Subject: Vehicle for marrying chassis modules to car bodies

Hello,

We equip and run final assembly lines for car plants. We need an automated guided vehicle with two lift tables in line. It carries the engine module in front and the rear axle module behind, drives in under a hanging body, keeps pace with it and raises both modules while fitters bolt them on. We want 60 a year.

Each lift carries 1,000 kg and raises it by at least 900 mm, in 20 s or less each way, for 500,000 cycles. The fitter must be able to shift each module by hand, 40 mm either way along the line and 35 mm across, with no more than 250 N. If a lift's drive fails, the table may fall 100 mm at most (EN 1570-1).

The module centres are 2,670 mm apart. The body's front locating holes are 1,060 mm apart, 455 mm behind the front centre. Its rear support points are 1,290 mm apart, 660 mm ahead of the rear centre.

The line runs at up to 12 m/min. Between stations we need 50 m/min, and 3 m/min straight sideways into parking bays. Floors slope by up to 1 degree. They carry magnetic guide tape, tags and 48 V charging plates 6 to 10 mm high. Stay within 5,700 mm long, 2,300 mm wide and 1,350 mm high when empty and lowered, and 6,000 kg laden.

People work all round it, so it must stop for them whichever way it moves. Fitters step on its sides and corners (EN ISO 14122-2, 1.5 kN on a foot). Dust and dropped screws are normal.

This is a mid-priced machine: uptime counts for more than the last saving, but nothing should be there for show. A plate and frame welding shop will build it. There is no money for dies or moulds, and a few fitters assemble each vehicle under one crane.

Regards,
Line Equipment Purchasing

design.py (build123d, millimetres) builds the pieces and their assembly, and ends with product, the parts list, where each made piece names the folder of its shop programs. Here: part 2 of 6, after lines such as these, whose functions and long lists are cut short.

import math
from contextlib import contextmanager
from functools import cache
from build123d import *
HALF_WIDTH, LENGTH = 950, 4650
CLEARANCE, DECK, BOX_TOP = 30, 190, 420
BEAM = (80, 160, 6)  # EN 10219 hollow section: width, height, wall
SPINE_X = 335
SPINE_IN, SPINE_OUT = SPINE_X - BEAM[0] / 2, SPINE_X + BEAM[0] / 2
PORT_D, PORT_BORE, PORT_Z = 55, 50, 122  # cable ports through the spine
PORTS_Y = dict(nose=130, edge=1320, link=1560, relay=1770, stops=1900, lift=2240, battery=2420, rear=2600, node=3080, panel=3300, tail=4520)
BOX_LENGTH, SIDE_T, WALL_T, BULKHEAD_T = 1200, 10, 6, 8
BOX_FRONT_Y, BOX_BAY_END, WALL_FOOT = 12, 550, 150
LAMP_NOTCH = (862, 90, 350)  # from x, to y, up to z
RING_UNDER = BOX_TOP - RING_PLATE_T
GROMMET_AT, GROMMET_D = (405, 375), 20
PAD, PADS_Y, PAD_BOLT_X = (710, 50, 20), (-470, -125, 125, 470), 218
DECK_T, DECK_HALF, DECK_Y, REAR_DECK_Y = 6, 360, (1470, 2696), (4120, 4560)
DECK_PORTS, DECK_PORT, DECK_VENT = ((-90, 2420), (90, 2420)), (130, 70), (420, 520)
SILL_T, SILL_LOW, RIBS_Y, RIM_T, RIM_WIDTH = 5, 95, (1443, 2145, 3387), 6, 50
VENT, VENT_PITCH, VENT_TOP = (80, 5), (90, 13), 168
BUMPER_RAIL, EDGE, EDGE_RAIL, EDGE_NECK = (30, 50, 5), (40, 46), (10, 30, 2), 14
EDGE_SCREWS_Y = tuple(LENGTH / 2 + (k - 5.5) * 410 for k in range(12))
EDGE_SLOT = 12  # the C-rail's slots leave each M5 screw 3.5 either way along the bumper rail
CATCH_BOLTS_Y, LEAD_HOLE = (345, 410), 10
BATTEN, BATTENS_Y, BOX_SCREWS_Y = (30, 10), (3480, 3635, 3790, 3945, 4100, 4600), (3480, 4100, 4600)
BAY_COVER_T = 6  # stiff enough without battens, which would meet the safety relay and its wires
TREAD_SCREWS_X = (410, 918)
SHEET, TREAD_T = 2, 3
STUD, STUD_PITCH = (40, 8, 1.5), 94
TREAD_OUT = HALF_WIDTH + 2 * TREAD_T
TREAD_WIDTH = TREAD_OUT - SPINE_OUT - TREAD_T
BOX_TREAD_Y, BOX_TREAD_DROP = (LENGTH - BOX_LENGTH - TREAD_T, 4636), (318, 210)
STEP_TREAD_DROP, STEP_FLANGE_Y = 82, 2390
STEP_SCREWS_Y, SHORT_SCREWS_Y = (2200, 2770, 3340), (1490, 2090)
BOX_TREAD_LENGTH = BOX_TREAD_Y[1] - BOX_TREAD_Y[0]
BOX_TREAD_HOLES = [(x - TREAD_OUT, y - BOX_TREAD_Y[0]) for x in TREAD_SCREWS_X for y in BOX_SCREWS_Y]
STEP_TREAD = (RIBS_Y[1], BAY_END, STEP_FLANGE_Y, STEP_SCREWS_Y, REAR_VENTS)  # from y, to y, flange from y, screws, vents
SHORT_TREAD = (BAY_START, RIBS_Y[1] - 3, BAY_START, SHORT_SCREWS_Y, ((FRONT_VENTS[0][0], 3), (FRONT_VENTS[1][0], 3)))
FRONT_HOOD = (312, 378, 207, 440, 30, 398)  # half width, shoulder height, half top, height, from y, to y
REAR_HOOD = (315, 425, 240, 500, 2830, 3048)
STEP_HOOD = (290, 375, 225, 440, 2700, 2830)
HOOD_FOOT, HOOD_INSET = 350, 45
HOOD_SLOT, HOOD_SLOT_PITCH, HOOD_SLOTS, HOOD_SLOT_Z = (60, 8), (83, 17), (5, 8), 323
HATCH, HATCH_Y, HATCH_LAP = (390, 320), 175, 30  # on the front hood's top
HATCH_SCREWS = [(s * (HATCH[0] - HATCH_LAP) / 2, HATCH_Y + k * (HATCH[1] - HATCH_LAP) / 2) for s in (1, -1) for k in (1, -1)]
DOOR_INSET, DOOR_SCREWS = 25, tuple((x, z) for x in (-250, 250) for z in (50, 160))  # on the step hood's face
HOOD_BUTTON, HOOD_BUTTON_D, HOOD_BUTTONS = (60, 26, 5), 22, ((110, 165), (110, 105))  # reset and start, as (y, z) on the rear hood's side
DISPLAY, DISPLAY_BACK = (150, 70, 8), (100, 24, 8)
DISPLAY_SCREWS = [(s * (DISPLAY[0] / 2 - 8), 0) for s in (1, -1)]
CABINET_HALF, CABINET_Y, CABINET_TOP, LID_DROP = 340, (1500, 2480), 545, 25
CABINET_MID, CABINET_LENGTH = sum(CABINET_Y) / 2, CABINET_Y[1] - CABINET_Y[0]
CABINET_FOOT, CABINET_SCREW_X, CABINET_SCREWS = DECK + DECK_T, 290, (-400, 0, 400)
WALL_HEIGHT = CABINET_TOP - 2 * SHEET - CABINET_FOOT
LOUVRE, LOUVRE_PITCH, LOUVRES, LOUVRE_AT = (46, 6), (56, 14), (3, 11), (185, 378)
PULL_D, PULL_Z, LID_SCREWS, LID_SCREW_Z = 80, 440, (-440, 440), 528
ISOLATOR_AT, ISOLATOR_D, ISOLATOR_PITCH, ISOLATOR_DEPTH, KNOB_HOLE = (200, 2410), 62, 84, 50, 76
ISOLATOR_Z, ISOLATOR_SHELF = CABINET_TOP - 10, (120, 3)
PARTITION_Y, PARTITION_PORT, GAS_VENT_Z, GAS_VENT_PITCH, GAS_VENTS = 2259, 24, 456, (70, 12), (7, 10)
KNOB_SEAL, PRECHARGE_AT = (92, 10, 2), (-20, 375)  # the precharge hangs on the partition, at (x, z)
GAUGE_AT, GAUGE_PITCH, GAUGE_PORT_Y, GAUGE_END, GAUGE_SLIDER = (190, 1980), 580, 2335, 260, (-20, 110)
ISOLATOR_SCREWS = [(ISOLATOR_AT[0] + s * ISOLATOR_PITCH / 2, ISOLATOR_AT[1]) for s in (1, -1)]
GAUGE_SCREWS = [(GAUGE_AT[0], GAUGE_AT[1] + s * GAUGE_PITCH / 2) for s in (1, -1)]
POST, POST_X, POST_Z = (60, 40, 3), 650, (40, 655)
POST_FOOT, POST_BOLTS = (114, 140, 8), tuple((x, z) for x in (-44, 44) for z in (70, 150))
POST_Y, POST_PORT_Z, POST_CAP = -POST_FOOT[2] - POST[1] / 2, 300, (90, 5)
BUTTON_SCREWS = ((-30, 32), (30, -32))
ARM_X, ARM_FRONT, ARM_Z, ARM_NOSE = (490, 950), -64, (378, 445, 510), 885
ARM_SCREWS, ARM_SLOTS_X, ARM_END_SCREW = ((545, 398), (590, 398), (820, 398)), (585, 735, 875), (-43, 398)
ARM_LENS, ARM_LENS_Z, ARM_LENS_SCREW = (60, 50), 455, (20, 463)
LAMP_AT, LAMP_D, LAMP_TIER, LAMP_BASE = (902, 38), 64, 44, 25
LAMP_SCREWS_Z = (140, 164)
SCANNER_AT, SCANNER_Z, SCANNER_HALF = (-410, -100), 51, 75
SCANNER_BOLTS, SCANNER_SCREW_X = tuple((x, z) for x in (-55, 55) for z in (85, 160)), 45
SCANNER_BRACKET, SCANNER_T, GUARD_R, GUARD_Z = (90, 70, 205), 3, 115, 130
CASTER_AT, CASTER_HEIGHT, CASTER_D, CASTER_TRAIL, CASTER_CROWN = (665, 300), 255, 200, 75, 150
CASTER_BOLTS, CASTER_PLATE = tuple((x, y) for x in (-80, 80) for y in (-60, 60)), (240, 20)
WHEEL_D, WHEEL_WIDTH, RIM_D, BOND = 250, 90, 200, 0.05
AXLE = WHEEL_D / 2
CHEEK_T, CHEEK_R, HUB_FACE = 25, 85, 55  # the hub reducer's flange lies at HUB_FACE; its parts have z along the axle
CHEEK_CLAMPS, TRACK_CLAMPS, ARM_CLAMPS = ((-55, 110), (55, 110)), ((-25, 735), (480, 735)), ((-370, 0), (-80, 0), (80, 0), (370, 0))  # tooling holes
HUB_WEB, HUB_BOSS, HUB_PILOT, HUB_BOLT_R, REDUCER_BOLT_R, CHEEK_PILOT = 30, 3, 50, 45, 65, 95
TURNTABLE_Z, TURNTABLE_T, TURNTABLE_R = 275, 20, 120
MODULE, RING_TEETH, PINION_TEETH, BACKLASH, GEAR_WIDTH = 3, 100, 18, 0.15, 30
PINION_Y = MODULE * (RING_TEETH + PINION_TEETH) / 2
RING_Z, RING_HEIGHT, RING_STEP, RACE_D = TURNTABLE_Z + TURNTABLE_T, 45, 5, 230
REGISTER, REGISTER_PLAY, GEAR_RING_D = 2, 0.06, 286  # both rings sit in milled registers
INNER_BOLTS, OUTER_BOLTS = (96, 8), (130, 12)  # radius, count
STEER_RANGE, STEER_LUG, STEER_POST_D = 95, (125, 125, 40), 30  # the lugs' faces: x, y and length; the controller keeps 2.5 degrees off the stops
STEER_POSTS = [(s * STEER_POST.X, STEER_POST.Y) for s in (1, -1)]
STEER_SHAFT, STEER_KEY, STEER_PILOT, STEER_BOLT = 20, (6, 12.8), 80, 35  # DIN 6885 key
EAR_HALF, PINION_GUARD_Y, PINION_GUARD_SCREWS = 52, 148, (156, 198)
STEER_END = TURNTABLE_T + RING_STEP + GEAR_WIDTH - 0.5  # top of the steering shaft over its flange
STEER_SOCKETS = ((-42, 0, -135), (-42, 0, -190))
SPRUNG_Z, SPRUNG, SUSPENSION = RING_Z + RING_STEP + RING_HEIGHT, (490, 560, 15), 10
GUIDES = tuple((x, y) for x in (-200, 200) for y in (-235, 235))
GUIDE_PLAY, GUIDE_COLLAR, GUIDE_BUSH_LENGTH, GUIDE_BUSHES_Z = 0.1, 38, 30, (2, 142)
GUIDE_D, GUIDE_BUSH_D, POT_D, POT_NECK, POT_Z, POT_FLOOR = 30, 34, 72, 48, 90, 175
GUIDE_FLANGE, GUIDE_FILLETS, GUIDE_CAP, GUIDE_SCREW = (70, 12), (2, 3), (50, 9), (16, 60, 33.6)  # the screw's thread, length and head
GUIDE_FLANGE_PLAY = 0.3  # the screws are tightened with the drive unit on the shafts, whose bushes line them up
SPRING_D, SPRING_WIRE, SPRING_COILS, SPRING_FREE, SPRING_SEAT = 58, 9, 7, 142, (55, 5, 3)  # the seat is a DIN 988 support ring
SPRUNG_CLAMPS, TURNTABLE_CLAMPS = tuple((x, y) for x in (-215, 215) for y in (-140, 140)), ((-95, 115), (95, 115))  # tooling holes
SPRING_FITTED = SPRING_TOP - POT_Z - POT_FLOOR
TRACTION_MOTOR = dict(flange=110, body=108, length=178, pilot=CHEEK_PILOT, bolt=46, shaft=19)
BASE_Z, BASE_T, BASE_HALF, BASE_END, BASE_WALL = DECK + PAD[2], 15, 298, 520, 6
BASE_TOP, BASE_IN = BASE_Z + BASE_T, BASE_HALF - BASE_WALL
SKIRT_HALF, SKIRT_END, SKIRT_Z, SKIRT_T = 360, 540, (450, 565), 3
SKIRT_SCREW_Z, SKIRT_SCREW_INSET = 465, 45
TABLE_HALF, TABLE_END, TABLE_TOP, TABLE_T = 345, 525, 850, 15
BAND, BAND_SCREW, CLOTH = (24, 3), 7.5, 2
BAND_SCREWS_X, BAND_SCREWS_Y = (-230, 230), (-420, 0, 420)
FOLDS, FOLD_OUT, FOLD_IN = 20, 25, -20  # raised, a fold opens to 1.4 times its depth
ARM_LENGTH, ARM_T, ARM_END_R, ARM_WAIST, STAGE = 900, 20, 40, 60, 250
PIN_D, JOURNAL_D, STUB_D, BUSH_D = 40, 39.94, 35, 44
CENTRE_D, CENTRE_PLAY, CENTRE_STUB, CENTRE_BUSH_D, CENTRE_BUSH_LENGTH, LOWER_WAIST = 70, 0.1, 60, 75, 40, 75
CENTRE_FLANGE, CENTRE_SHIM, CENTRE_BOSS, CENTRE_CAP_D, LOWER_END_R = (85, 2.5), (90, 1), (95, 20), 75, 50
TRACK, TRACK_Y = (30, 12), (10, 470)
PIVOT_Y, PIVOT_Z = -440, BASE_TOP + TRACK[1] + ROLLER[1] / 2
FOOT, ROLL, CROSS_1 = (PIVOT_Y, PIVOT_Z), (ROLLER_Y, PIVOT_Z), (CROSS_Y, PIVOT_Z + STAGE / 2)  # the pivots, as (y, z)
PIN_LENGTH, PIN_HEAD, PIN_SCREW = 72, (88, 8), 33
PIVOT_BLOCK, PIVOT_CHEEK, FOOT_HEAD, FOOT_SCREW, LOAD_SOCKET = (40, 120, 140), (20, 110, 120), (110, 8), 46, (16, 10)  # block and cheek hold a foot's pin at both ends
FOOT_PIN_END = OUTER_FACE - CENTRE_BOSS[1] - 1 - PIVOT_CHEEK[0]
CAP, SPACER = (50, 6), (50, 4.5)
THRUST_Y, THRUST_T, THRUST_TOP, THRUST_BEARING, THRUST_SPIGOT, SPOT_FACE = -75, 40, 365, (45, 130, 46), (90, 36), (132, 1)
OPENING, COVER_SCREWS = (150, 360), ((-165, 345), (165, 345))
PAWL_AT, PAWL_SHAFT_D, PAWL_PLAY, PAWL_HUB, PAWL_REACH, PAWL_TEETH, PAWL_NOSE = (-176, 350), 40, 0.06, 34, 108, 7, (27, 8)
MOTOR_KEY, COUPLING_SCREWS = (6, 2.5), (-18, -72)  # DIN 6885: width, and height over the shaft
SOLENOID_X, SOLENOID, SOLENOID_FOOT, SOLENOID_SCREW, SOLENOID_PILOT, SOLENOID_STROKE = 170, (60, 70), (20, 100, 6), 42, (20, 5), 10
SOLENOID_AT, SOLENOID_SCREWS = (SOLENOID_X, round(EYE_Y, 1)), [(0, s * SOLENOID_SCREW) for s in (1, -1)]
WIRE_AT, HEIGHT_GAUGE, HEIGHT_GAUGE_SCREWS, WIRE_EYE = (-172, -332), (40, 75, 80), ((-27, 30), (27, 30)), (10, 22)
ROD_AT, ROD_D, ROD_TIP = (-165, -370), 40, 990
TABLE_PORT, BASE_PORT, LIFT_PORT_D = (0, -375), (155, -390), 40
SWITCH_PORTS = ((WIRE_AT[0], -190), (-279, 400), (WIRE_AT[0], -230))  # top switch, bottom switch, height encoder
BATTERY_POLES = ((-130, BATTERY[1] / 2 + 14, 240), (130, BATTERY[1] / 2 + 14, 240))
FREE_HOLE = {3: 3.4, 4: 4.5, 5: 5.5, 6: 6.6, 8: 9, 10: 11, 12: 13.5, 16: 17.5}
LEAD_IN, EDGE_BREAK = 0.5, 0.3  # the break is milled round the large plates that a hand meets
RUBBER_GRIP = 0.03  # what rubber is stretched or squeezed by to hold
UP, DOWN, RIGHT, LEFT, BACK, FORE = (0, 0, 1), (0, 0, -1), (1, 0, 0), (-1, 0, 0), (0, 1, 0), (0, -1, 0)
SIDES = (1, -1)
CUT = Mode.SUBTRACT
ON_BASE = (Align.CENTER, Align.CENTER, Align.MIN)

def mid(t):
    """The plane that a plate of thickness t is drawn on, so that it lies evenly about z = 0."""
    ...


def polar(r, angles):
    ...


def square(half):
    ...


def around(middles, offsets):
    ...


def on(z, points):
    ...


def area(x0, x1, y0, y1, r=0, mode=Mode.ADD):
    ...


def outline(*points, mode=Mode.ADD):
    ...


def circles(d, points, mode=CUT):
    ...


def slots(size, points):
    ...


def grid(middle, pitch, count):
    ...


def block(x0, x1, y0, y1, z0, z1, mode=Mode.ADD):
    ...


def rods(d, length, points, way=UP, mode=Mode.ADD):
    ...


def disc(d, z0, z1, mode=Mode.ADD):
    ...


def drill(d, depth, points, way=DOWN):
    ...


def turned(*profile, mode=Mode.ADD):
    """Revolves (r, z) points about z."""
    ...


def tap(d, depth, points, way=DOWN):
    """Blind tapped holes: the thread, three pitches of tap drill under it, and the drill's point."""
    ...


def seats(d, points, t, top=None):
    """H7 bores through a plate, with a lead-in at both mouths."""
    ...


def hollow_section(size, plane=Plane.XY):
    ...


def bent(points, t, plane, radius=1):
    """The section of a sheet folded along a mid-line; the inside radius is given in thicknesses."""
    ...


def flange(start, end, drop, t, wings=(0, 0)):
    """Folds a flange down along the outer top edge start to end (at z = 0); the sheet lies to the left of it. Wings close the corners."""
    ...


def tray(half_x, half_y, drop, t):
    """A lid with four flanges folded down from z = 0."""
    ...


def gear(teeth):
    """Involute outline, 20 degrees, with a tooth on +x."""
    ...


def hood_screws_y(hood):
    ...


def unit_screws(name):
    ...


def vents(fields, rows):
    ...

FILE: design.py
def make_edge_rail():
    d, h, t = EDGE_RAIL
    with BuildPart() as part:
        with BuildSketch(Plane.XZ.offset(-LENGTH / 2)):
            area(0, d, -h / 2, h / 2)
            area(t, d - t, t - h / 2, h / 2 - t, mode=CUT)
            area(t, d, -EDGE_NECK / 2, EDGE_NECK / 2, mode=CUT)
        extrude(amount=LENGTH)
        with BuildSketch(Plane.YZ):
            with Locations(*[(y - LENGTH / 2, 0) for y in EDGE_SCREWS_Y]):
                SlotOverall(EDGE_SLOT, FREE_HOLE[5])
        extrude(amount=t, mode=CUT)
        drill(LEAD_HOLE, t, [(0, PORTS_Y["edge"] - LENGTH / 2, 0)], RIGHT)
    return part.part


def make_safety_edge():
    """Its foot clips into the rail; the switching chamber stays sealed."""
    (w, h), (d, _, t), neck = EDGE, EDGE_RAIL, EDGE_NECK / 2
    with BuildPart() as part:
        with BuildSketch(Plane.XZ.offset(-LENGTH / 2)):
            area(d, w - h / 2, -h / 2, h / 2)
            circles(h, [(w - h / 2, 0)], Mode.ADD)
            area(-h, d, -h, h, mode=CUT)
            circles(20, [((w + d) / 2, 0)])
            foot = [(d, neck), (d - t, neck), (d - t, neck + 2), (d - t - 3, neck - 1)]
            outline(*foot, *[(x, -z) for x, z in foot[::-1]])
        extrude(amount=LENGTH)
    return part.part


# ================================================================ tread covers (origin: the outer top corner at the front)
def stud_grid(u0, u1, v0, v1, keep_off=()):
    """(u, v, angle) of the bars on a face, evenly about its middle."""
    step, margin = STUD_PITCH / 2, 38
    count = [int((b - a - 2 * margin) // step) + 1 for a, b in ((u0, u1), (v0, v1))]
    spots = grid(((u0 + u1) / 2, (v0 + v1) / 2), (step, step), count)
    bars = [(*spots[i * count[1] + j], 45 if i % 2 else -45) for i in range(count[0]) for j in range(count[1]) if (i + j) % 2 == 0]
    return [b for b in bars if all(math.dist(b[:2], p) > 42 for p in keep_off)]


def tread_holes(start, screws_y):
    return [(x - TREAD_OUT, y - start) for x in TREAD_SCREWS_X for y in screws_y]


def top_studs(length, holes):
    return [Pos(u, v) * Rot(0, 0, a) for u, v, a in stud_grid(-TREAD_WIDTH, 0, 0, length, holes)]


def emboss(places, rolled=False):
    """Bars pressed up from a sheet; on rolled plate they are solid."""
    l, w, h = STUD
    with BuildPart() as bar:
        with BuildSketch():
            Rectangle(l + 2 * h, w + 2 * h)
        extrude(amount=h, taper=45)
    with Locations(*places):
        add(bar.part)
    if not rolled:
        with Locations(*[p * Pos(0, 0, -TREAD_T) for p in places]):
            add(bar.part, mode=CUT)


def box_tread_studs():
    side = [Plane.YZ.location * Pos(u, v) * Rot(0, 0, a) for u, v, a in stud_grid(0, BOX_TREAD_LENGTH, -BOX_TREAD_DROP[0], -10)]
    front = [Plane.XZ.location * Pos(u, v) * Rot(0, 0, a) for u, v, a in stud_grid(-TREAD_WIDTH, 0, -BOX_TREAD_DROP[1], -10)]
    return top_studs(BOX_TREAD_LENGTH, BOX_TREAD_HOLES) + side + front


def step_tread_studs(tread):
    return top_studs(tread[1] - tread[0], tread_holes(tread[0], tread[3]))


@cache
def box_tread(embossed=True):
    t = TREAD_T
    with BuildPart() as part:
        block(-TREAD_WIDTH, -2 * t, 2 * t, BOX_TREAD_LENGTH, -t, 0)
        flange((0, 0), (0, BOX_TREAD_LENGTH + 2 * t), BOX_TREAD_DROP[0], t)
        flange((-TREAD_WIDTH - 2 * t, 0), (0, 0), BOX_TREAD_DROP[1], t)
        drill(FREE_HOLE[6], t, on(0, BOX_TREAD_HOLES))
        if embossed:
            emboss(box_tread_studs())
    return part.part


@cache
def step_tread(tread, embossed=True):
    start, end, flange_y, screws_y, fields = tread
    t = TREAD_T
    with BuildPart() as part:
        block(-TREAD_WIDTH, -2 * t, 0, end - start, -t, 0)
        flange((0, flange_y - start - 2 * t), (0, end - start + 2 * t), STEP_TREAD_DROP, t)
        drill(FREE_HOLE[6], t, on(0, tread_holes(start, screws_y)))
        with BuildSketch(Plane.YZ):
            with Locations(*[(y - start, z - DECK - t) for y, z in vents(fields, 4)]):
                SlotOverall(*VENT)
        extrude(amount=-t, mode=CUT)
        if embossed:
            emboss(step_tread_studs(tread))
    return part.part


def other_hand(shape):
    with BuildPart() as part:
        add(shape)
        mirror(about=Plane.YZ, mode=Mode.REPLACE)
    return part.part


def make_left_box_tread():
    return box_tread()


def make_right_box_tread():
    return other_hand(box_tread())


@cache
def front_tread():
    """A box tread for the front, where it is turned round; its side is cut out beside the signal lamp."""
    tread = box_tread()
    start, top = LENGTH - LAMP_NOTCH[1] - BOX_TREAD_Y[0], LAMP_NOTCH[2] - BOX_TOP - BATTEN[1] - TREAD_T
    with BuildPart() as part:
        add(tread)
        block(-3 * TREAD_T, TREAD_T, start, BOX_TREAD_LENGTH + 1, -BOX_TREAD_DROP[0] - 1, top, CUT)
    return part.part


def make_left_front_tread():
    return other_hand(front_tread())


def make_right_front_tread():
    return front_tread()


def make_bay_cover():
    """Rolled chequer plate over the left front bay; x and y are the vehicle's, z = 0 on top."""
    x0, (y0, y1) = SPINE_OUT + TREAD_T, SHORT_TREAD[:2]
    holes = [(x, y) for x in TREAD_SCREWS_X for y in SHORT_SCREWS_Y]
    with BuildPart() as part:
        with BuildSketch():
            area(x0, HALF_WIDTH, y0, y1)
            circles(FREE_HOLE[6], holes)
        extrude(amount=-BAY_COVER_T)
        emboss([Pos(u, v) * Rot(0, 0, a) for u, v, a in stud_grid(x0, HALF_WIDTH, y0, y1, holes)], rolled=True)
    return part.part


def make_left_step_tread():
    return step_tread(STEP_TREAD)


def make_right_step_tread():
    return other_hand(step_tread(STEP_TREAD))


def make_short_tread():
    return other_hand(step_tread(SHORT_TREAD))


# ================================================================ hoods (origin: middle of the front foot) and cabinet
def hood_line(hood, inset):
    """The right half of a hood's section, inset from its outside."""
    half, shoulder, top_half, top = hood[:4]
    slope = math.atan2(top - shoulder, half - top_half)
    return [(half - inset, shoulder - DECK - inset * math.tan(math.pi / 4 - slope / 2)), (top_half - inset * math.tan(slope / 2), top - DECK - inset)]


def display_place():
    (x0, z0), (x1, z1) = hood_line(REAR_HOOD, 0)
    return Plane(((x0 + x1) / 2, (REAR_HOOD[5] - REAR_HOOD[4]) / 2, (z0 + z1) / 2), x_dir=BACK, z_dir=(z1 - z0, 0, x0 - x1)).location


def hood_shell(hood):
    t = SHEET
    right = [(HOOD_FOOT, t / 2), (hood[0] - t / 2, t / 2), *hood_line(hood, t / 2)]
    with BuildPart() as part:
        extrude(bent(right + [(-x, z) for x, z in right[::-1]], t, Plane.XZ), hood[5] - hood[4], dir=BACK)
        drill(FREE_HOLE[6], t, [(s * SPINE_X, y - hood[4], t) for s in SIDES for y in hood_screws_y(hood)])
        if hood is FRONT_HOOD:
            top, (x, y) = hood[3] - DECK, (size / 2 - HATCH_LAP for size in HATCH)
            with BuildSketch(Plane.XY.offset(top)):
                area(-x, x, HATCH_Y - y, HATCH_Y + y, 15)
            extrude(amount=-t, mode=CUT)
            drill(FREE_HOLE[5], t, on(top, HATCH_SCREWS))
        if hood is REAR_HOOD:
            drill(HOOD_BUTTON_D, t, [(hood[0], y, z) for y, z in HOOD_BUTTONS], LEFT)
            with Locations(display_place()):
                block(-55, 55, -22, 22, -t, 0, CUT)
                drill(FREE_HOLE[5], t, on(0, DISPLAY_SCREWS))
    return part.part


def hood_section(hood, foot, inset=SHEET):
    right = [(hood[0] - inset, foot), *hood_line(hood, inset)]
    with BuildSketch() as section:
        outline(*right, *[(-x, z) for x, z in right[::-1]])
        fillet(section.vertices().filter_by(lambda v: v.Y > foot + 1), SHEET)
    return section.sketch


def make_front_hood():
    return hood_shell(FRONT_HOOD)


def make_rear_hood():
    return hood_shell(REAR_HOOD)


def make_step_hood():
    return hood_shell(STEP_HOOD)


def make_front_grille():
    t, lip = SHEET, (230, 22)
    with BuildPart() as part:
        with BuildSketch(Plane.XZ):
            add(hood_section(FRONT_HOOD, 2 * t))
            slots(HOOD_SLOT, grid((0, HOOD_SLOT_Z - DECK), HOOD_SLOT_PITCH, HOOD_SLOTS))
        extrude(amount=-t)
        extrude(bent([(t / 2, 4 * t), (t / 2, t / 2), (-lip[1], t / 2)], t, Plane.YZ.offset(-lip[0])), 2 * lip[0], dir=RIGHT)
    return part.part


def make_rear_hood_face():
    with BuildPart() as part:
        with BuildSketch(Plane.XZ):
            add(hood_section(REAR_HOOD, 2 * SHEET))
            area(-200, 200, -20, 215, 15, CUT)
        extrude(amount=-SHEET)
    return part.part


def make_step_hood_face():
    rim = DOOR_INSET + HATCH_LAP
    face, opening = hood_section(STEP_HOOD, 2 * SHEET), hood_section(STEP_HOOD, rim, rim)
    with BuildPart() as part:
        with BuildSketch(Plane.XZ):
            add(face)
            add(opening, mode=CUT)
            circles(FREE_HOLE[5], DOOR_SCREWS)
        extrude(amount=-SHEET)
    return part.part


def make_step_hood_door():
    door = hood_section(STEP_HOOD, DOOR_INSET, DOOR_INSET)
    with BuildPart() as part:
        with BuildSketch(Plane.XZ):
            add(door)
            slots(HOOD_SLOT, grid((0, (STEP_HOOD[3] - DECK) / 2), HOOD_SLOT_PITCH, HOOD_SLOTS))
            circles(FREE_HOLE[5], DOOR_SCREWS)
        extrude(amount=SHEET)
    return part.part


def make_hood_hatch():
    with BuildPart() as part:
        with BuildSketch():
            with Locations((0, HATCH_Y)):
                RectangleRounded(*HATCH, 8)
            circles(FREE_HOLE[5], HATCH_SCREWS)
        extrude(amount=SHEET)
    return part.part


def make_hood_button():
    r = HOOD_BUTTON_D / 2
    with BuildPart() as part:
        with BuildSketch():
            RectangleRounded(*HOOD_BUTTON[:2], 4)
        extrude(amount=HOOD_BUTTON[2])
        turned((r - 1.5, -30), (r - 0.5, -30), (r - 0.5, -6), (r + 0.4, -2.6), (r + 0.4, -SHEET), (r, -SHEET), (r, 0), (r - 1.5, 0))
        disc(12, -30, 0)
    return part.part


def make_display():
    l, w, h = DISPLAY
    with BuildPart() as part:
        with BuildSketch():
            RectangleRounded(l, w, 5)
            circles(FREE_HOLE[5], DISPLAY_SCREWS)
        extrude(amount=h)
        block(-58, 58, -27, 27, h - 1, h, CUT)
        Box(*DISPLAY_BACK, align=(Align.CENTER, Align.CENTER, Align.MAX))
    return part.part


def make_cabinet_side():
    t = SHEET
    with BuildPart() as part:
        extrude(bent([(-65, t / 2), (-t / 2, t / 2), (-t / 2, WALL_HEIGHT)], t, Plane.XZ.offset(CABINET_LENGTH / 2)), CABINET_LENGTH, dir=BACK)
        with BuildSketch(Plane.YZ):
            with Locations(*[p for s in SIDES for p in grid((s * LOUVRE_AT[0], LOUVRE_AT[1] - CABINET_FOOT), LOUVRE_PITCH, LOUVRES)]):
                SlotOverall(*LOUVRE)
            circles(PULL_D, [(0, PULL_Z - CABINET_FOOT)], Mode.ADD)
            circles(FREE_HOLE[5], [(y, LID_SCREW_Z - CABINET_FOOT) for y in LID_SCREWS], Mode.ADD)
        extrude(amount=-t, mode=CUT)
        drill(FREE_HOLE[6], t, [(CABINET_SCREW_X - CABINET_HALF, y, t) for y in CABINET_SCREWS])
    return part.part


def cabinet_wall(holes=(), gas_vents=()):
    with BuildPart() as part:
        with BuildSketch(mid(SHEET)) as plate:
            area(SHEET - CABINET_HALF, CABINET_HALF - SHEET, SHEET, WALL_HEIGHT)
            fillet(plate.vertices().group_by(Axis.Y)[0], 3)
            for d, points in holes:
                circles(d, points)
            if gas_vents:
                slots(HOOD_SLOT, gas_vents)
        extrude(amount=SHEET)
    return part.part


def make_cabinet_front():
    return cabinet_wall(gas_vents=grid((0, GAS_VENT_Z - CABINET_FOOT), GAS_VENT_PITCH, GAS_VENTS))


def make_cabinet_end():
    return cabinet_wall()


def make_cabinet_partition():
    bolts = around([(PRECHARGE_AT[0], PRECHARGE_AT[1] - CABINET_FOOT)], unit_screws("Precharge"))
    return cabinet_wall([(PARTITION_PORT, [(x, z) for x, _, z in BATTERY_POLES]), (FREE_HOLE[4], bolts)])


def make_isolator_shelf():
    """Carries the isolator, so that the lid lifts off over its knob."""
    (w, t), x = ISOLATOR_SHELF, ISOLATOR_AT[0]
    with BuildPart() as part:
        with BuildSketch(mid(t)):
            area(x - w / 2, x + w / 2, PARTITION_Y + SHEET / 2, CABINET_Y[1] - SHEET)
            circles(ISOLATOR_D, [ISOLATOR_AT, (GAUGE_AT[0], GAUGE_PORT_Y)])
            circles(FREE_HOLE[5], ISOLATOR_SCREWS)
        extrude(amount=t)
    return part.part


def make_cabinet_lid():
    t = SHEET
    with BuildPart() as part:
        tray(CABINET_HALF + t, CABINET_LENGTH / 2 + t + 0.5, LID_DROP, t)
        for s in SIDES:
            drill(FREE_HOLE[5], t, [(s * CABINET_HALF, y, LID_SCREW_Z - CABINET_TOP) for y in LID_SCREWS], (s, 0, 0))
        x, y = ISOLATOR_AT
        drill(KNOB_HOLE, t, [(x, y - CABINET_MID, 0)])
        drill(FREE_HOLE[5], t, [(u, v - CABINET_MID, 0) for u, v in GAUGE_SCREWS])
        drill(GROMMET_D, t, [(GAUGE_AT[0], GAUGE_PORT_Y - CABINET_MID, 0)])
    return part.part


def make_knob_seal():
    return pipe(*KNOB_SEAL)


def make_flush_pull():
    r = PULL_D / 2
    with BuildPart() as part:
        turned((0, -22), (r - 10, -22), (r - 1, -6), (r + 0.4, -2.6), (r + 0.4, -SHEET), (r, -SHEET), (r, 0), (r + 6, 0), (r + 5, 2), (r - 3, 2), (r - 3, -5), (r - 12, -20), (0, -20))
    return part.part


# ================================================================ posts, lights and scanner
def make_post():
    with BuildPart() as part:
        extrude(hollow_section(POST), POST_Z[1] - POST_Z[0])
        drill(GROMMET_D, POST[2], [(0, POST[1] / 2, POST_PORT_Z - POST_Z[0])], FORE)
    return part.part


def make_post_foot():
    with BuildPart() as part:
        with BuildSketch(mid(POST_FOOT[2])):
            area(-POST_FOOT[0] / 2, POST_FOOT[0] / 2, POST_Z[0], POST_Z[0] + POST_FOOT[1], 4)
            circles(FREE_HOLE[6], POST_BOLTS)
        extrude(amount=POST_FOOT[2])
    return part.part


def make_post_cap():
    with BuildPart() as part:
        with BuildSketch():
            RectangleRounded(POST_CAP[0], POST_CAP[0], 10)
            circles(16, [(0, 0)])
            circles(4, BUTTON_SCREWS)
        extrude(amount=POST_CAP[1])
    return part.part


@cache
def make_left_cross_arm():
    """Origin: on the floor under the post, in the vehicle's front face."""
    t, (low, lip, top), (x0, x1) = SHEET, ARM_Z, (x - POST_X for x in ARM_X)
    front, back = ARM_FRONT + t / 2, BOX_FRONT_Y - t / 2
    with BuildPart() as part:
        extrude(bent([(front, lip), (front, top - t / 2), (back, top - t / 2), (back, low)], t, Plane.YZ.offset(x0)), x1 - x0, dir=RIGHT)
        with BuildSketch(Plane.XY.offset(top)):
            with Locations((0, POST_Y)):
                RectangleRounded(POST[0] + 0.4, POST[1] + 0.4, 2 * POST[2])
        extrude(amount=-t, mode=CUT)
        with BuildSketch(Plane.XZ.offset(-BOX_FRONT_Y)):
            with Locations(*[(x - POST_X, top - 24) for x in ARM_SLOTS_X]):
                RectangleRounded(72, 22, 4)
            circles(FREE_HOLE[6], [(x - POST_X, z) for x, z in ARM_SCREWS], Mode.ADD)
        extrude(amount=t, mode=CUT)
        drill(FREE_HOLE[5], t, [(x, ARM_FRONT, ARM_LENS_SCREW[1]) for x in pairs(ARM_SLOTS_X, ARM_LENS_SCREW[0], POST_X)], BACK)
    return part.part


def make_right_cross_arm():
    return other_hand(make_left_cross_arm())


def lens_screws():
    return [(s * ARM_LENS_SCREW[0], ARM_FRONT + SHEET, ARM_LENS_SCREW[1] - ARM_LENS_Z) for s in SIDES]


def make_arm_reflector():
    """Shows through a slot in the cross arm's back."""
    w, h = ARM_LENS
    with BuildPart() as part:
        block(-w / 2, w / 2, ARM_FRONT + SHEET, BOX_FRONT_Y - 2 * SHEET, 0, h)
        drill(5, 10, lens_screws(), BACK)
    return part.part


def make_cross_arm_end():
    with BuildPart() as part:
        with BuildSketch(mid(SHEET)) as plate:
            area(ARM_FRONT + SHEET, BOX_FRONT_Y - SHEET, ARM_Z[0], ARM_Z[2] - SHEET)
            fillet(plate.vertices().group_by(Axis.Y)[-1], SHEET)
            circles(FREE_HOLE[5], [ARM_END_SCREW])
        extrude(amount=SHEET)
    return part.part


def make_cross_arm_nose():
    with BuildPart() as part:
        with BuildSketch(mid(SHEET)):
            area(ARM_NOSE, ARM_X[1], *ARM_Z[:2])
        extrude(amount=SHEET)
    return part.part


def make_stop_box_base():
    with BuildPart() as part:
        with BuildSketch():
            RectangleRounded(86, 86, 10)
            circles(FREE_HOLE[4], BUTTON_SCREWS)
        extrude(amount=12)
        with BuildSketch(Plane.XZ.offset(43)):
            circles(52, [(0, 12)], Mode.ADD)
            area(-30, 30, -20, 0, mode=CUT)
        extrude(amount=-8)
    return part.part


def make_stop_box_cover():
    with BuildPart() as part:
        with BuildSketch(Plane.XY.offset(12)):
            RectangleRounded(86, 86, 10)
        extrude(amount=50, taper=4)
        fillet(part.edges().group_by(Axis.Z)[-1], 5)
        drill(52, 9, [(0, -44, 12)], BACK)
        drill(9, 50, on(62, BUTTON_SCREWS))
        disc(22, 45, 62, CUT)
    return part.part


def make_stop_button():
    with BuildPart() as part:
        turned((0, 45), (11, 45), (11, 72), (16, 74), (16, 81), (11, 85), (0, 86))
    return part.part


def make_lamp_base():
    with BuildPart() as part:
        block(-34, 34, -LAMP_AT[1] - 3, 36, 0, 3)
        block(-34, 34, -LAMP_AT[1] - 3, -LAMP_AT[1], -58, 0)
        disc(LAMP_D + 4, 3, LAMP_BASE)
        drill(FREE_HOLE[5], 3, [(0, -LAMP_AT[1], z - DECK) for z in LAMP_SCREWS_Z], FORE)
    return part.part


def make_lamp_tier():
    r = LAMP_D / 2
    with BuildPart() as part:
        turned((0, 0), (r - 1, 0), (r, 2), (r, LAMP_TIER - 2), (r - 1, LAMP_TIER), (0, LAMP_TIER))
    return part.part


def make_lamp_guard():
    r, tiers = LAMP_D / 2 + 2, 3
    with BuildPart() as part:
        turned((r, 3), (r + 2, 3), (r + 2, LAMP_BASE + tiers * LAMP_TIER - 8), (r, LAMP_BASE + tiers * LAMP_TIER - 8))
        with Locations(*[Rot(0, 0, a) * Pos(r + 1, 0, LAMP_BASE + 18 + k * 41.5) for a in range(0, 360, 24) for k in range(tiers)]):
            Box(8, 12, 38, mode=CUT)
    return part.part


def make_scanner_bracket():
    """Origin: on the floor, in the vehicle's front face."""
    half, depth, top = SCANNER_BRACKET
    t = SCANNER_T
    with BuildPart() as part:
        extrude(bent([(-half, -depth), (-half, -t / 2), (half, -t / 2), (half, -depth)], t, Plane.XY.offset(SCANNER_Z)), top - SCANNER_Z, dir=UP)
        with BuildSketch(Plane.YZ):
            outline((-depth, top - 45), (-depth, top), (35 - depth, top))
        extrude(amount=half + t, both=True, mode=CUT)
        drill(FREE_HOLE[6], t, [(x, 0, z) for x, z in SCANNER_BOLTS], FORE)
    return part.part


def guard_outline(back):
    with BuildSketch() as shape:
        Circle(GUARD_R)
        area(-GUARD_R, GUARD_R, 0, 2 * GUARD_R, mode=CUT)
        area(-GUARD_R, GUARD_R, 0, back)
    return shape.sketch


def make_scanner_shelf():
    with BuildPart() as part:
        with BuildSketch():
            add(guard_outline(-SCANNER_AT[1] - SCANNER_T + 2))
            circles(FREE_HOLE[6], [(s * SCANNER_SCREW_X, 20) for s in SIDES])
        extrude(amount=-SCANNER_T)
    return part.part


def make_scanner_guard():
    """Two tongues run back inside the bracket's cheeks and are welded along them."""
    inside, back = SCANNER_BRACKET[0] - SCANNER_T / 2, -SCANNER_AT[1]
    with BuildPart() as part:
        with BuildSketch():
            add(guard_outline(back - SCANNER_BRACKET[1]))
            area(-inside, inside, 0, back - 12)
            area(-SCANNER_HALF - 2, SCANNER_HALF + 2, -SCANNER_HALF - 2, 2 * back, 22, CUT)
        extrude(amount=SCANNER_T)
    return part.part


def make_scanner_housing():
    h = SCANNER_HALF
    with BuildPart() as part:
        with BuildSketch(Plane.YZ.offset(-h)):
            outline((-h, 0), (h, 0), (h, 158), (-30, 158), (-h, 125), (-h, 84), (45, 84), (45, 18), (-h, 18))
        extrude(amount=2 * h)
        with BuildSketch():
            RectangleRounded(2 * h, 2 * h, 21)
        extrude(amount=160, mode=Mode.INTERSECT)
        block(-30, 45, 15, 65, 158, 182)
        block(h - 1, h, -40, 40, 98, 138, CUT)
        drill(6, 14, [(s * SCANNER_SCREW_X, 20, 0) for s in SIDES], UP)
    return part.part


def make_scanner_window():
    with BuildPart() as part:
        turned((0, 18), (70, 18), (58, 84), (0, 84))
        block(-80, 80, 45, 80, 0, 90, CUT)
    return part.part


def grommet(wall, d=GROMMET_D, lip=8):
    r, bore = d / 2, d / 2 - 4
    with BuildPart() as part:
        turned((bore, -wall - 2), (r + 2, -wall - 2), (r + 2, -wall), (r, -wall), (r, 0), (r + lip, 0), (r + lip - 2, 3), (bore, 3))
    return part.part


def make_grommet():
    return grommet(WALL_T)


def make_post_grommet():
    return grommet(POST[2])


def make_lid_grommet():
    return grommet(SHEET)


def make_partition_grommet():
    return grommet(SHEET, PARTITION_PORT, 4)


def make_switch_grommet():
    return grommet(BASE_T, lip=4)


def make_lift_grommet():
    return grommet(BASE_T, LIFT_PORT_D, 4)


def make_deck_grommet():
    with BuildPart() as part:
        for grow, z0, z1, mode in ((4, -DECK_T - 2, -DECK_T, Mode.ADD), (0, -DECK_T, 0, Mode.ADD), (8, 0, 2, Mode.ADD), (-4, -DECK_T - 2, 2, CUT)):
            with BuildSketch(Plane.XY.offset(z0)):
                SlotOverall(*(size + grow for size in DECK_PORT))
            extrude(amount=z1 - z0, mode=mode)
    return part.part


def make_lead_sleeve():
    """Takes a safety edge's lead through the sill and the bumper rail."""
    r, length = LEAD_HOLE / 2 * (1 + RUBBER_GRIP), SILL_T + BUMPER_RAIL[0] - 1
    with BuildPart() as part:
        turned((3, -length), (r, -length), (r, 0), (r + 3, 0), (r + 3, 2), (3, 2))
    return part.part


def make_port_sleeve():
    """Lines a cable port through both walls of a spine beam; its barb catches behind the first."""
    r, bore, (length, _, wall) = PORT_D / 2, PORT_BORE / 2, BEAM
    with BuildPart() as part:
        turned((bore, -length), (r - 1, -length), (r - 0.1, 3 - length), (r - 0.1, -wall - 4), (r + 0.4, -wall - 0.5), (r + 0.4, -wall), (r - 0.1, -wall), (r - 0.1, 0), (r + 3, 0), (r + 3, 2), (bore + 1, 2), (bore, 1))
    return part.part


def make_rating_plate():
    with BuildPart() as part:
        with BuildSketch():
            RectangleRounded(100, 60, 3)
        extrude(amount=1)
    return part.part


def make_data_plate():
    with BuildPart() as part:
        with BuildSketch():
            RectangleRounded(58, 26, 2)
        extrude(amount=1)
    return part.part


def make_reflector():
    with BuildPart() as part:
        with BuildSketch():
            RectangleRounded(58, 32, 4)
        extrude(amount=7, taper=10)
    return part.part


# ================================================================ casters and drive units
def make_caster_top():
    with BuildPart() as part:
        with BuildSketch(Plane.XY.offset(CASTER_HEIGHT)):
            RectangleRounded(200, 160, 15)
            circles(FREE_HOLE[12], CASTER_BOLTS)
        extrude(amount=-12)
        disc(130, CASTER_HEIGHT - 30, CASTER_HEIGHT - 12)
        disc(60.1, CASTER_HEIGHT - 30, CASTER_HEIGHT - 4, CUT)
    return part.part

def make_caster_fork():
    crown, axle = CASTER_HEIGHT - 30.1, CASTER_D / 2
    with BuildPart() as part:
        with BuildSketch(Plane.YZ.offset(-52)):
            outline((-45, crown), (-45, crown - 20), (CASTER_TRAIL - 26, axle - 22), (CASTER_TRAIL + 26, axle - 22), (CASTER_TRAIL + 30, axle + 30), (55, crown))
        extrude(amount=104)
        block(-42, 42, -100, 200, 0, crown - 18, CUT)
        disc(124, crown - 14, crown)
        disc(60, crown, CASTER_HEIGHT - 5)
        rods(25, 120, [(-60, CASTER_TRAIL, axle)], RIGHT)
    return part.part


def make_caster_wheel():
    """The tread is crowned, so that it swivels lightly."""
    r = CASTER_D / 2
    with BuildPart() as part:
        with BuildSketch(Plane.XZ):
            side = [(12.55, 41.8), (30, 41.8), (34, 12), (r - 28, 12), (r - 24, 38), (r + 1, 38)]
            outline(*side, *[(x, -z) for x, z in side[::-1]])
            circles(2 * CASTER_CROWN, [(r - CASTER_CROWN, 0)], Mode.INTERSECT)
        revolve(axis=Axis.Z)
    return part.part


def make_tyre():
    r, w, bore = WHEEL_D / 2, WHEEL_WIDTH / 2, RIM_D / 2 + BOND
    with BuildPart() as part:
        turned((bore, -w), (r - 6, -w), (r, 5 - w), (r, w - 5), (r - 6, w), (bore, w))
    return part.part


def make_wheel_hub():
    """It hangs on the reducer's taper roller bearings alone, and comes off by its six screws and out through the box's window."""
    r, w = RIM_D / 2, WHEEL_WIDTH / 2
    end = -w - HUB_BOSS
    with BuildPart() as part:
        turned((0, end), (60, end), (60 + HUB_BOSS, -w), (r - 1, -w), (r, 1 - w), (r, w - 1), (r - 1, w),
               (81, w), (80, w - 1), (80, -HUB_WEB), (HUB_PILOT / 2 + 0.5, -HUB_WEB), (HUB_PILOT / 2, -HUB_WEB - 0.5), (HUB_PILOT / 2, -HUB_WEB - 5), (0, -HUB_WEB - 5))
        drill(FREE_HOLE[10], -end - HUB_WEB, on(end, polar(HUB_BOLT_R, 6)), UP)
    return part.part


def make_drive_cheek():
    with BuildPart() as part:
        with BuildSketch(mid(CHEEK_T)):
            Circle(CHEEK_R)
            area(-CHEEK_R, CHEEK_R, 0, TURNTABLE_Z - AXLE)
            circles(FREE_HOLE[8], CHEEK_CLAMPS)
            circles(FREE_HOLE[10], polar(REDUCER_BOLT_R, (0, 90, 180, 270)))
            circles(8, square(TRACTION_MOTOR["bolt"]))
        extrude(amount=CHEEK_T)
        seats(CHEEK_PILOT, [(0, 0)], CHEEK_T)
    return part.part


def make_hub_reducer():
    with BuildPart() as part:
        turned((40.05, 15 - HUB_WEB), (72, 15 - HUB_WEB), (76, 19 - HUB_WEB), (76, HUB_FACE), (CHEEK_PILOT / 2 - 0.02, HUB_FACE), (CHEEK_PILOT / 2 - 0.02, HUB_FACE + 5), (14.05, HUB_FACE + 5), (14.05, HUB_FACE - 4.8),
               (17.05, HUB_FACE - 4.8), (17.05, 16), (40.05, 16))
        drill(10, 20, on(HUB_FACE, polar(REDUCER_BOLT_R, (0, 90, 180, 270))))
    return part.part


def make_hub_reducer_output():
    with BuildPart() as part:
        disc(HUB_PILOT - 0.04, -HUB_WEB - 4, -HUB_WEB)
        disc(120, -HUB_WEB, 14.8 - HUB_WEB)
        disc(80, 14.8 - HUB_WEB, 15.5)
        drill(10, 14.8, on(-HUB_WEB, polar(HUB_BOLT_R, 6)), UP)
    return part.part


def keyed_bore(d, z0, z1):
    disc(d, z0, z1, CUT)
    block(-MOTOR_KEY[0] / 2, MOTOR_KEY[0] / 2, 0, d / 2 + MOTOR_KEY[1] + 0.3, z0, z1, CUT)


def make_hub_reducer_input():
    with BuildPart() as part:
        disc(34, 15.7, HUB_FACE - 5)
        disc(28, HUB_FACE - 5, HUB_FACE + 15)
        keyed_bore(TRACTION_MOTOR["shaft"], 30, HUB_FACE + 15)
    return part.part


def motor_sockets(motor):
    """Power and feedback sockets on the terminal box, facing the tail."""
    return [(x, motor["body"] / 2 + 13, motor["length"] - 70) for x in (-17, 17)]


def servo_case(flange, body, length, pilot, bolt, shaft):
    """Flange face at z = 0; the brake and the encoder lie under the two end covers."""
    r = body / 2
    with BuildPart() as part:
        with BuildSketch():
            RectangleRounded(flange, flange, 8)
            circles(FREE_HOLE[8], square(bolt))
        extrude(amount=12)
        ribs = [p for z in range(24, length - 80, 12) for p in ((r, z), (r - 4, z), (r - 4, z + 5), (r, z + 5))]
        turned((0, -3), (pilot / 2 - 0.02, -3), (pilot / 2 - 0.02, 1), (r, 1), *ribs, (r, length - 60), (r - 3, length - 60), (r - 3, length - 25), (r - 16, length - 25), (r - 18, length), (0, length))
        block(-34, 34, r - 14, r + 26, length - 135, length - 82)
        rods(22, 12, [(x, y, z - 12) for x, y, z in motor_sockets(dict(body=body, length=length))])
        disc(shaft + 0.1, -3, length - 30, CUT)
        disc(0.55 * body + 1, 20, length - 70, CUT)
    return part.part


def servo_rotor(flange, body, length, pilot, bolt, shaft):
    with BuildPart() as part:
        disc(shaft, -40, length - 31)
        block(0.02 - MOTOR_KEY[0] / 2, MOTOR_KEY[0] / 2 - 0.02, 0, shaft / 2 + MOTOR_KEY[1], -38, -10)
        disc(0.55 * body, 20.2, length - 70.2)
    return part.part


def make_traction_motor():
    return servo_case(**TRACTION_MOTOR)


def make_traction_rotor():
    return servo_rotor(**TRACTION_MOTOR)


def make_turntable():
    x, y, lug = STEER_LUG
    with BuildPart() as part:
        with BuildSketch():
            Circle(TURNTABLE_R)
            area(-EAR_HALF, EAR_HALF, 0, PINION_Y + EAR_HALF, 12)
            lugs = [(x - 25, y / 2), (x, y - lug / 2), (x, y + lug / 2)]
            outline(*lugs, *[(-u, v) for u, v in lugs[::-1]])
            circles(6, around([(0, PINION_Y)], square(STEER_BOLT)))
            circles(10, polar(*INNER_BOLTS))
            circles(FREE_HOLE[8], TURNTABLE_CLAMPS)
            area(-40, 40, -74, 10, 20, CUT)  # cable way
        extrude(amount=TURNTABLE_T)
        seats(STEER_PILOT, [(0, PINION_Y)], TURNTABLE_T, TURNTABLE_T)
        drill(RACE_D + REGISTER_PLAY, REGISTER, [(0, 0, TURNTABLE_T)])
        for s in SIDES:
            for y in PINION_GUARD_SCREWS:
                tap(4, 7.5, [(s * EAR_HALF, y, TURNTABLE_T / 2)], (-s, 0, 0))
    return part.part


def make_pinion_guard():
    """Keeps fingers from the pinion while the box's cover is off. z = 0 at the turntable's underside."""
    t = SHEET
    x, back = EAR_HALF + t / 2, PINION_Y + EAR_HALF + t
    with BuildPart() as part:
        extrude(bent([(-x, PINION_GUARD_Y), (-x, back), (x, back), (x, PINION_GUARD_Y)], t, Plane.XY), SPRUNG_Z - TURNTABLE_Z - 3, dir=UP)
        drill(FREE_HOLE[4], 2 * x + t, [(x + t / 2, y, TURNTABLE_T / 2) for y in PINION_GUARD_SCREWS], LEFT)
    return part.part


def make_slewing_inner_ring():
    r, top = RACE_D / 2, RING_HEIGHT - REGISTER
    with BuildPart() as part:
        turned((78, -REGISTER), (r - LEAD_IN, -REGISTER), (r, LEAD_IN - REGISTER), (r, 19), (r + 6, 25), (r, 31), (r, top), (78, top))
        drill(FREE_HOLE[10], RING_HEIGHT, on(top, polar(*INNER_BOLTS)))
    return part.part


def make_slewing_gear_ring():
    r, top = RACE_D / 2 + 0.08, RING_STEP + RING_HEIGHT + REGISTER
    with BuildPart() as part:
        extrude(Pos(0, 0, RING_STEP) * gear(RING_TEETH), GEAR_WIDTH, dir=UP)
        disc(GEAR_RING_D, RING_STEP + GEAR_WIDTH, top)
        chamfer(part.edges().group_by(Axis.Z)[-1], LEAD_IN)
        turned((0, 0), (r, 0), (r, 19), (r + 6, 25), (r, 31), (r, top), (0, top), mode=CUT)
        drill(10, 25, on(top, polar(*OUTER_BOLTS)))
    return part.part


def make_steering_motor():
    """Flange face at z = 0, reducer and motor below it."""
    with BuildPart() as part:
        with BuildSketch():
            RectangleRounded(90, 90, 8)
            circles(FREE_HOLE[6], square(STEER_BOLT))
        extrude(amount=-10)
        disc(STEER_PILOT - 0.04, 0, 5)
        disc(78, -95, -10)
        with BuildSketch(Plane.XY.offset(-95)):
            RectangleRounded(60, 60, 10)
        extrude(amount=-115)
        disc(52, -232, -210)
        rods(18, 14, STEER_SOCKETS, RIGHT)
        disc(30.1, -50, 5, CUT)
    return part.part


def make_steering_shaft():
    seat = TURNTABLE_T + RING_STEP
    with BuildPart() as part:
        disc(30, -49.9, seat)
        disc(STEER_SHAFT - 0.01, seat, STEER_END)
        block(0, STEER_KEY[1] - 0.3, -STEER_KEY[0] / 2 + 0.02, STEER_KEY[0] / 2 - 0.02, seat + 2, STEER_END - 2)
        drill(6, 16, [(0, 0, STEER_END)])
    return part.part


def make_steering_pinion():
    r = STEER_SHAFT / 2
    with BuildPart() as part:
        extrude(gear(PINION_TEETH), GEAR_WIDTH, dir=UP)
        turned((0, 0), (r + 0.5, 0), (r, 0.5), (r, GEAR_WIDTH - 0.5), (r + 0.5, GEAR_WIDTH), (0, GEAR_WIDTH), mode=CUT)
        block(0, STEER_KEY[1], -STEER_KEY[0] / 2, STEER_KEY[0] / 2, 0, GEAR_WIDTH, CUT)
    return part.part


def make_sprung_plate():
    with BuildPart() as part:
        with BuildSketch():
            RectangleRounded(*SPRUNG[:2], 45)
            circles(RACE_D - 5, [(0, 0)])
            circles(FREE_HOLE[10], polar(*OUTER_BOLTS))
            circles(POT_D + 0.4, GUIDES)
            circles(STEER_POST_D + 0.4, STEER_POSTS)
            circles(FREE_HOLE[8], SPRUNG_CLAMPS)
        extrude(amount=SPRUNG[2])
        drill(GEAR_RING_D + REGISTER_PLAY, REGISTER, [(0, 0, 0)], UP)
    return part.part


def make_steering_stop():
    with BuildPart() as part:
        disc(STEER_POST_D, 0, SPRUNG_Z + SPRUNG[2] - TURNTABLE_Z)
    return part.part


def make_spring_pot():
    """The bushes' seat is reamed after welding, to the same jig as the ring plate."""
    r, neck, seat, bore = POT_D / 2, POT_NECK / 2, SPRUNG_Z + SPRUNG[2] - POT_Z, SPRING_D / 2 + 2
    with BuildPart() as part:
        turned((0, 0), (neck - 1, 0), (neck, 1), (neck, POT_FLOOR - 20), (r, POT_FLOOR - 8), (r, seat), (r + 3, seat), (r + 3, seat + 5), (bore + 1, seat + 5), (bore, seat + 4), (bore, POT_FLOOR), (0, POT_FLOOR))
        seats(GUIDE_BUSH_D, [(0, 0)], POT_FLOOR, POT_FLOOR)
    return part.part


def make_guide_bush():
    with BuildPart() as part:
        disc(GUIDE_BUSH_D + 0.06, 0, GUIDE_BUSH_LENGTH)
        disc(GUIDE_D, 0, GUIDE_BUSH_LENGTH, CUT)
    return part.part


def make_guide_shaft():
    """z = 0 at its retainer, which with the collar's shoulder stops the suspension."""
    r, collar, rim = (GUIDE_D - GUIDE_PLAY) / 2, GUIDE_COLLAR / 2, (GUIDE_FLANGE[0] - GUIDE_FLANGE_PLAY) / 2
    shoulder, top = POT_FLOOR + 2 * SUSPENSION, RING_UNDER + REGISTER - POT_Z + SUSPENSION
    root = top - GUIDE_FLANGE[1]
    with BuildPart() as part:
        with BuildSketch(Plane.XZ) as section:
            outline((0, 0), (r - 1, 0), (r, 2), (r, shoulder), (collar, shoulder), (collar, root), (rim, root), (rim, top - LEAD_IN), (rim - LEAD_IN, top), (0, top))
            for corner, radius in zip(((r, shoulder), (collar, root)), GUIDE_FILLETS):
                fillet(section.vertices().sort_by_distance(corner)[0], radius)
        revolve(axis=Axis.Z)
        tap(12, 22, [(0, 0, 0)], UP)
        tap(GUIDE_SCREW[0], 32, [(0, 0, top)])
    return part.part


def make_guide_cap():
    r, t, hole, sink = GUIDE_CAP[0] / 2, GUIDE_CAP[1], FREE_HOLE[GUIDE_SCREW[0]] / 2, GUIDE_SCREW[2] / 2
    with BuildPart() as part:
        turned((hole, 0), (r, 0), (r, t - 1), (r - 1, t), (sink, t), (hole, t - sink + hole))
    return part.part


def make_guide_screw():
    return make_countersunk_screw(*GUIDE_SCREW)


def make_spring_seat():
    return pipe(*SPRING_SEAT)


def make_suspension_spring():
    with BuildPart() as part:
        disc(SPRING_D, 0, SPRING_FITTED)
        disc(SPRING_D - 2 * SPRING_WIRE, 0, SPRING_FITTED, CUT)
    return part.part


def shaft_cap(d):
    r, t, hole = d / 2, CAP[1], FREE_HOLE[12] / 2
    with BuildPart() as part:
        turned((hole, 0), (r, 0), (r, t - 1), (r - 1, t), (hole, t))
    return part.part


def make_end_cap():
    return shaft_cap(CAP[0])


def make_centre_cap():
    return shaft_cap(CENTRE_CAP_D)


# ================================================================ lift base
def make_base_plate():
    with BuildPart() as part:
        with BuildSketch():
            Rectangle(2 * BASE_HALF, 2 * BASE_END)
            area(-72, 72, -BASE_END - 20, THRUST_Y + 4, 8, CUT)
            area(-150, 150, 0, 440, 30, CUT)
            circles(12, [(s * PAD_BOLT_X, y) for s in SIDES for y in PADS_Y])
            circles(4, around([WIRE_AT], HEIGHT_GAUGE_SCREWS) + around([SOLENOID_AT], SOLENOID_SCREWS))
            circles(SOLENOID_PILOT[0], [SOLENOID_AT])
            circles(FREE_HOLE[16], [ROD_AT])
            circles(LIFT_PORT_D, [BASE_PORT])
            circles(GROMMET_D, SWITCH_PORTS)
        extrude(amount=BASE_T)
    return part.part


def make_base_side():
    with BuildPart() as part:
        with BuildSketch(mid(BASE_WALL)):
            area(-BASE_END, BASE_END, BASE_TOP, SKIRT_Z[1] - SKIRT_T)
            circles(CENTRE_D + 1, [FOOT])
            circles(FREE_HOLE[8], [(PIVOT_Y + s * FOOT_SCREW, PIVOT_Z) for s in SIDES])
            circles(PAWL_SHAFT_D + 6, [PAWL_AT])
        extrude(amount=BASE_WALL)
    return part.part


def make_base_end():
    with BuildPart() as part:
        with BuildSketch(mid(BASE_WALL)):
            area(-BASE_IN, BASE_IN, BASE_TOP, SKIRT_Z[1] - SKIRT_T)
            area(-OPENING[0], OPENING[0], BASE_Z, OPENING[1], 10, CUT)
            circles(6, COVER_SCREWS)
        extrude(amount=BASE_WALL)
    return part.part


def make_service_cover():
    with BuildPart() as part:
        with BuildSketch(mid(SHEET)):
            area(-OPENING[0] - 30, OPENING[0] + 30, BASE_TOP - 5, OPENING[1] + 12, 6)
            circles(FREE_HOLE[6], COVER_SCREWS)
        extrude(amount=SHEET)
    return part.part


def skirt_screws():
    """(points, the way that the heads face) along the skirt's lower edge, at the corners and in the middle."""
    x, y = SKIRT_HALF - SKIRT_SCREW_INSET, SKIRT_END - SKIRT_SCREW_INSET
    return [([(s * SKIRT_HALF, v) for v in (-y, 0, y)], (s, 0, 0)) for s in SIDES] + [([(u, s * SKIRT_END) for u in (-x, 0, x)], (0, s, 0)) for s in SIDES]


def make_skirt():
    with BuildPart() as part:
        tray(SKIRT_HALF, SKIRT_END, SKIRT_Z[1] - SKIRT_Z[0], SKIRT_T)
        block(-BASE_IN, BASE_IN, BASE_WALL - BASE_END, BASE_END - BASE_WALL, -SKIRT_T, 0, CUT)
        for points, way in skirt_screws():
            drill(5, SKIRT_T, on(SKIRT_SCREW_Z - SKIRT_Z[1], points), tuple(-v for v in way))
    return part.part


def band_screws(out):
    """(points, the way that the heads face) on the four edges of the table or collar."""
    return [([(s * (TABLE_HALF + out), y) for y in BAND_SCREWS_Y], (s, 0, 0)) for s in SIDES] + [([(x, s * (TABLE_END + out)) for x in BAND_SCREWS_X], (0, s, 0)) for s in SIDES]


def tap_for_bands():
    for points, way in band_screws(0):
        tap(5, 13, on(BAND_SCREW, points), tuple(-v for v in way))


def make_bellows_collar():
    with BuildPart() as part:
        with BuildSketch():
            Rectangle(2 * TABLE_HALF, 2 * TABLE_END)
            RectangleRounded(2 * TABLE_HALF - 50, 2 * TABLE_END - 44, 8, mode=CUT)
        extrude(amount=TABLE_T)
        tap_for_bands()
    return part.part


def make_bellows():
    """z = 0 on the skirt. Every fourth fold holds a stiffener and stands a little proud."""
    cuff, height = BAND[0] + 1, TABLE_TOP - SKIRT_Z[1]
    step = (height - 2 * cuff) / (2 * FOLDS)
    folds = [(FOLD_IN if k % 2 == 0 else FOLD_OUT + 4 * (k % 8 == 1), cuff + k * step) for k in range(1, 2 * FOLDS)]
    with BuildPart() as part:
        for cloth, fold, mode in ((0, 0, Mode.ADD), (CLOTH, 8, CUT)):
            rows = [(-cloth, 0), (-cloth, cuff), *[(d - fold, z) for d, z in folds], (-cloth, height - cuff), (-cloth, height)]
            loft([Face.make_rect(2 * (TABLE_HALF + CLOTH + d), 2 * (TABLE_END + CLOTH + d), Plane.XY.offset(z)) for d, z in rows], ruled=True, mode=mode)
        for points, way in band_screws(0):
            drill(FREE_HOLE[5], CLOTH, on(BAND_SCREW, points) + on(height - BAND_SCREW, points), way)
    return part.part


def band(half, screws):
    with BuildPart() as part:
        with BuildSketch(mid(BAND[1])):
            area(-half, half, 0, BAND[0])
            circles(FREE_HOLE[5], [(x, BAND_SCREW) for x in screws])
        extrude(amount=BAND[1])
    return part.part


def make_long_band():
    return band(TABLE_END + CLOTH, BAND_SCREWS_Y)


def make_short_band():
    return band(TABLE_HALF + CLOTH + BAND[1], BAND_SCREWS_X)


# ================================================================ scissors and screw drive
def make_roller_track():
    with BuildPart() as part:
        Box(TRACK[0], TRACK_Y[1] - TRACK_Y[0], TRACK[1], align=ON_BASE)
    return part.part


def foot_bearing(w, h, l):
    """Stands on the base plate, origin on the pin's axis."""
    block(-l / 2, l / 2, BASE_TOP - PIVOT_Z, BASE_TOP - PIVOT_Z + h, -w / 2, w / 2)
    seats(CENTRE_D, [(0, 0)], w)


def make_pivot_block():
    with BuildPart() as part:
        foot_bearing(*PIVOT_BLOCK)
        tap(8, 16, [(s * FOOT_SCREW, 0, PIVOT_BLOCK[0] / 2) for s in SIDES])
    return part.part


def make_pivot_cheek():
    with BuildPart() as part:
        foot_bearing(*PIVOT_CHEEK)
    return part.part


def flanged_pin(d, length, head_size, screw):
    r, (head, t) = d / 2, head_size
    with BuildPart() as part:
        turned((0, -length), (r - 1, -length), (r, 2 - length), (r, 0), (head / 2, 0), (head / 2, t - 1), (head / 2 - 1, t), (0, t))
        drill(FREE_HOLE[8], t, [(s * screw, 0, t) for s in SIDES])
    return part.part


def make_pivot_pin():
    return flanged_pin(JOURNAL_D, PIN_LENGTH, PIN_HEAD, PIN_SCREW)


def make_foot_pin():
    return flanged_pin(CENTRE_D - CENTRE_PLAY, BASE_HALF - FOOT_PIN_END, FOOT_HEAD, FOOT_SCREW)


def make_load_pin():
    """Stands in for one foot pin, and measures its half of the screw's pull."""
    pin = make_foot_pin()
    with BuildPart() as part:
        add(pin)
        rods(*LOAD_SOCKET, [(0, 0, FOOT_PIN_END - BASE_HALF)], DOWN)
    return part.part


def scissor_arm(*bores, waist=ARM_WAIST, front=ARM_END_R, rear=ARM_END_R):
    half = ARM_LENGTH / 2
    with BuildPart() as part:
        with BuildSketch(mid(ARM_T)):
            outline((-half, -front), (0, -waist), (half, -rear), (half, rear), (0, waist), (-half, front))
            circles(2 * front, [(-half, 0)], Mode.ADD)
            circles(2 * rear, [(half, 0)], Mode.ADD)
            circles(FREE_HOLE[8], ARM_CLAMPS)
        extrude(amount=ARM_T)
        for d, x in zip(bores, (-half, 0, half)):
            seats(d, [(x, 0)], ARM_T)
    return part.part


def make_inner_arm():
    return scissor_arm(BUSH_D, BUSH_D, BUSH_D)


def make_lower_inner_arm():
    return scissor_arm(BUSH_D, CENTRE_BUSH_D, CENTRE_BUSH_D, waist=LOWER_WAIST, rear=LOWER_END_R)


def make_lower_outer_arm():
    return scissor_arm(CENTRE_BUSH_D, CENTRE_STUB, STUB_D, waist=LOWER_WAIST, front=LOWER_END_R)


def make_centre_boss():
    d, t = CENTRE_BOSS
    with BuildPart() as part:
        Cylinder(d / 2, t)
        seats(CENTRE_BUSH_D, [(0, 0)], t)
    return part.part


def make_upper_outer_arm():
    return scissor_arm(STUB_D, STUB_D, STUB_D)
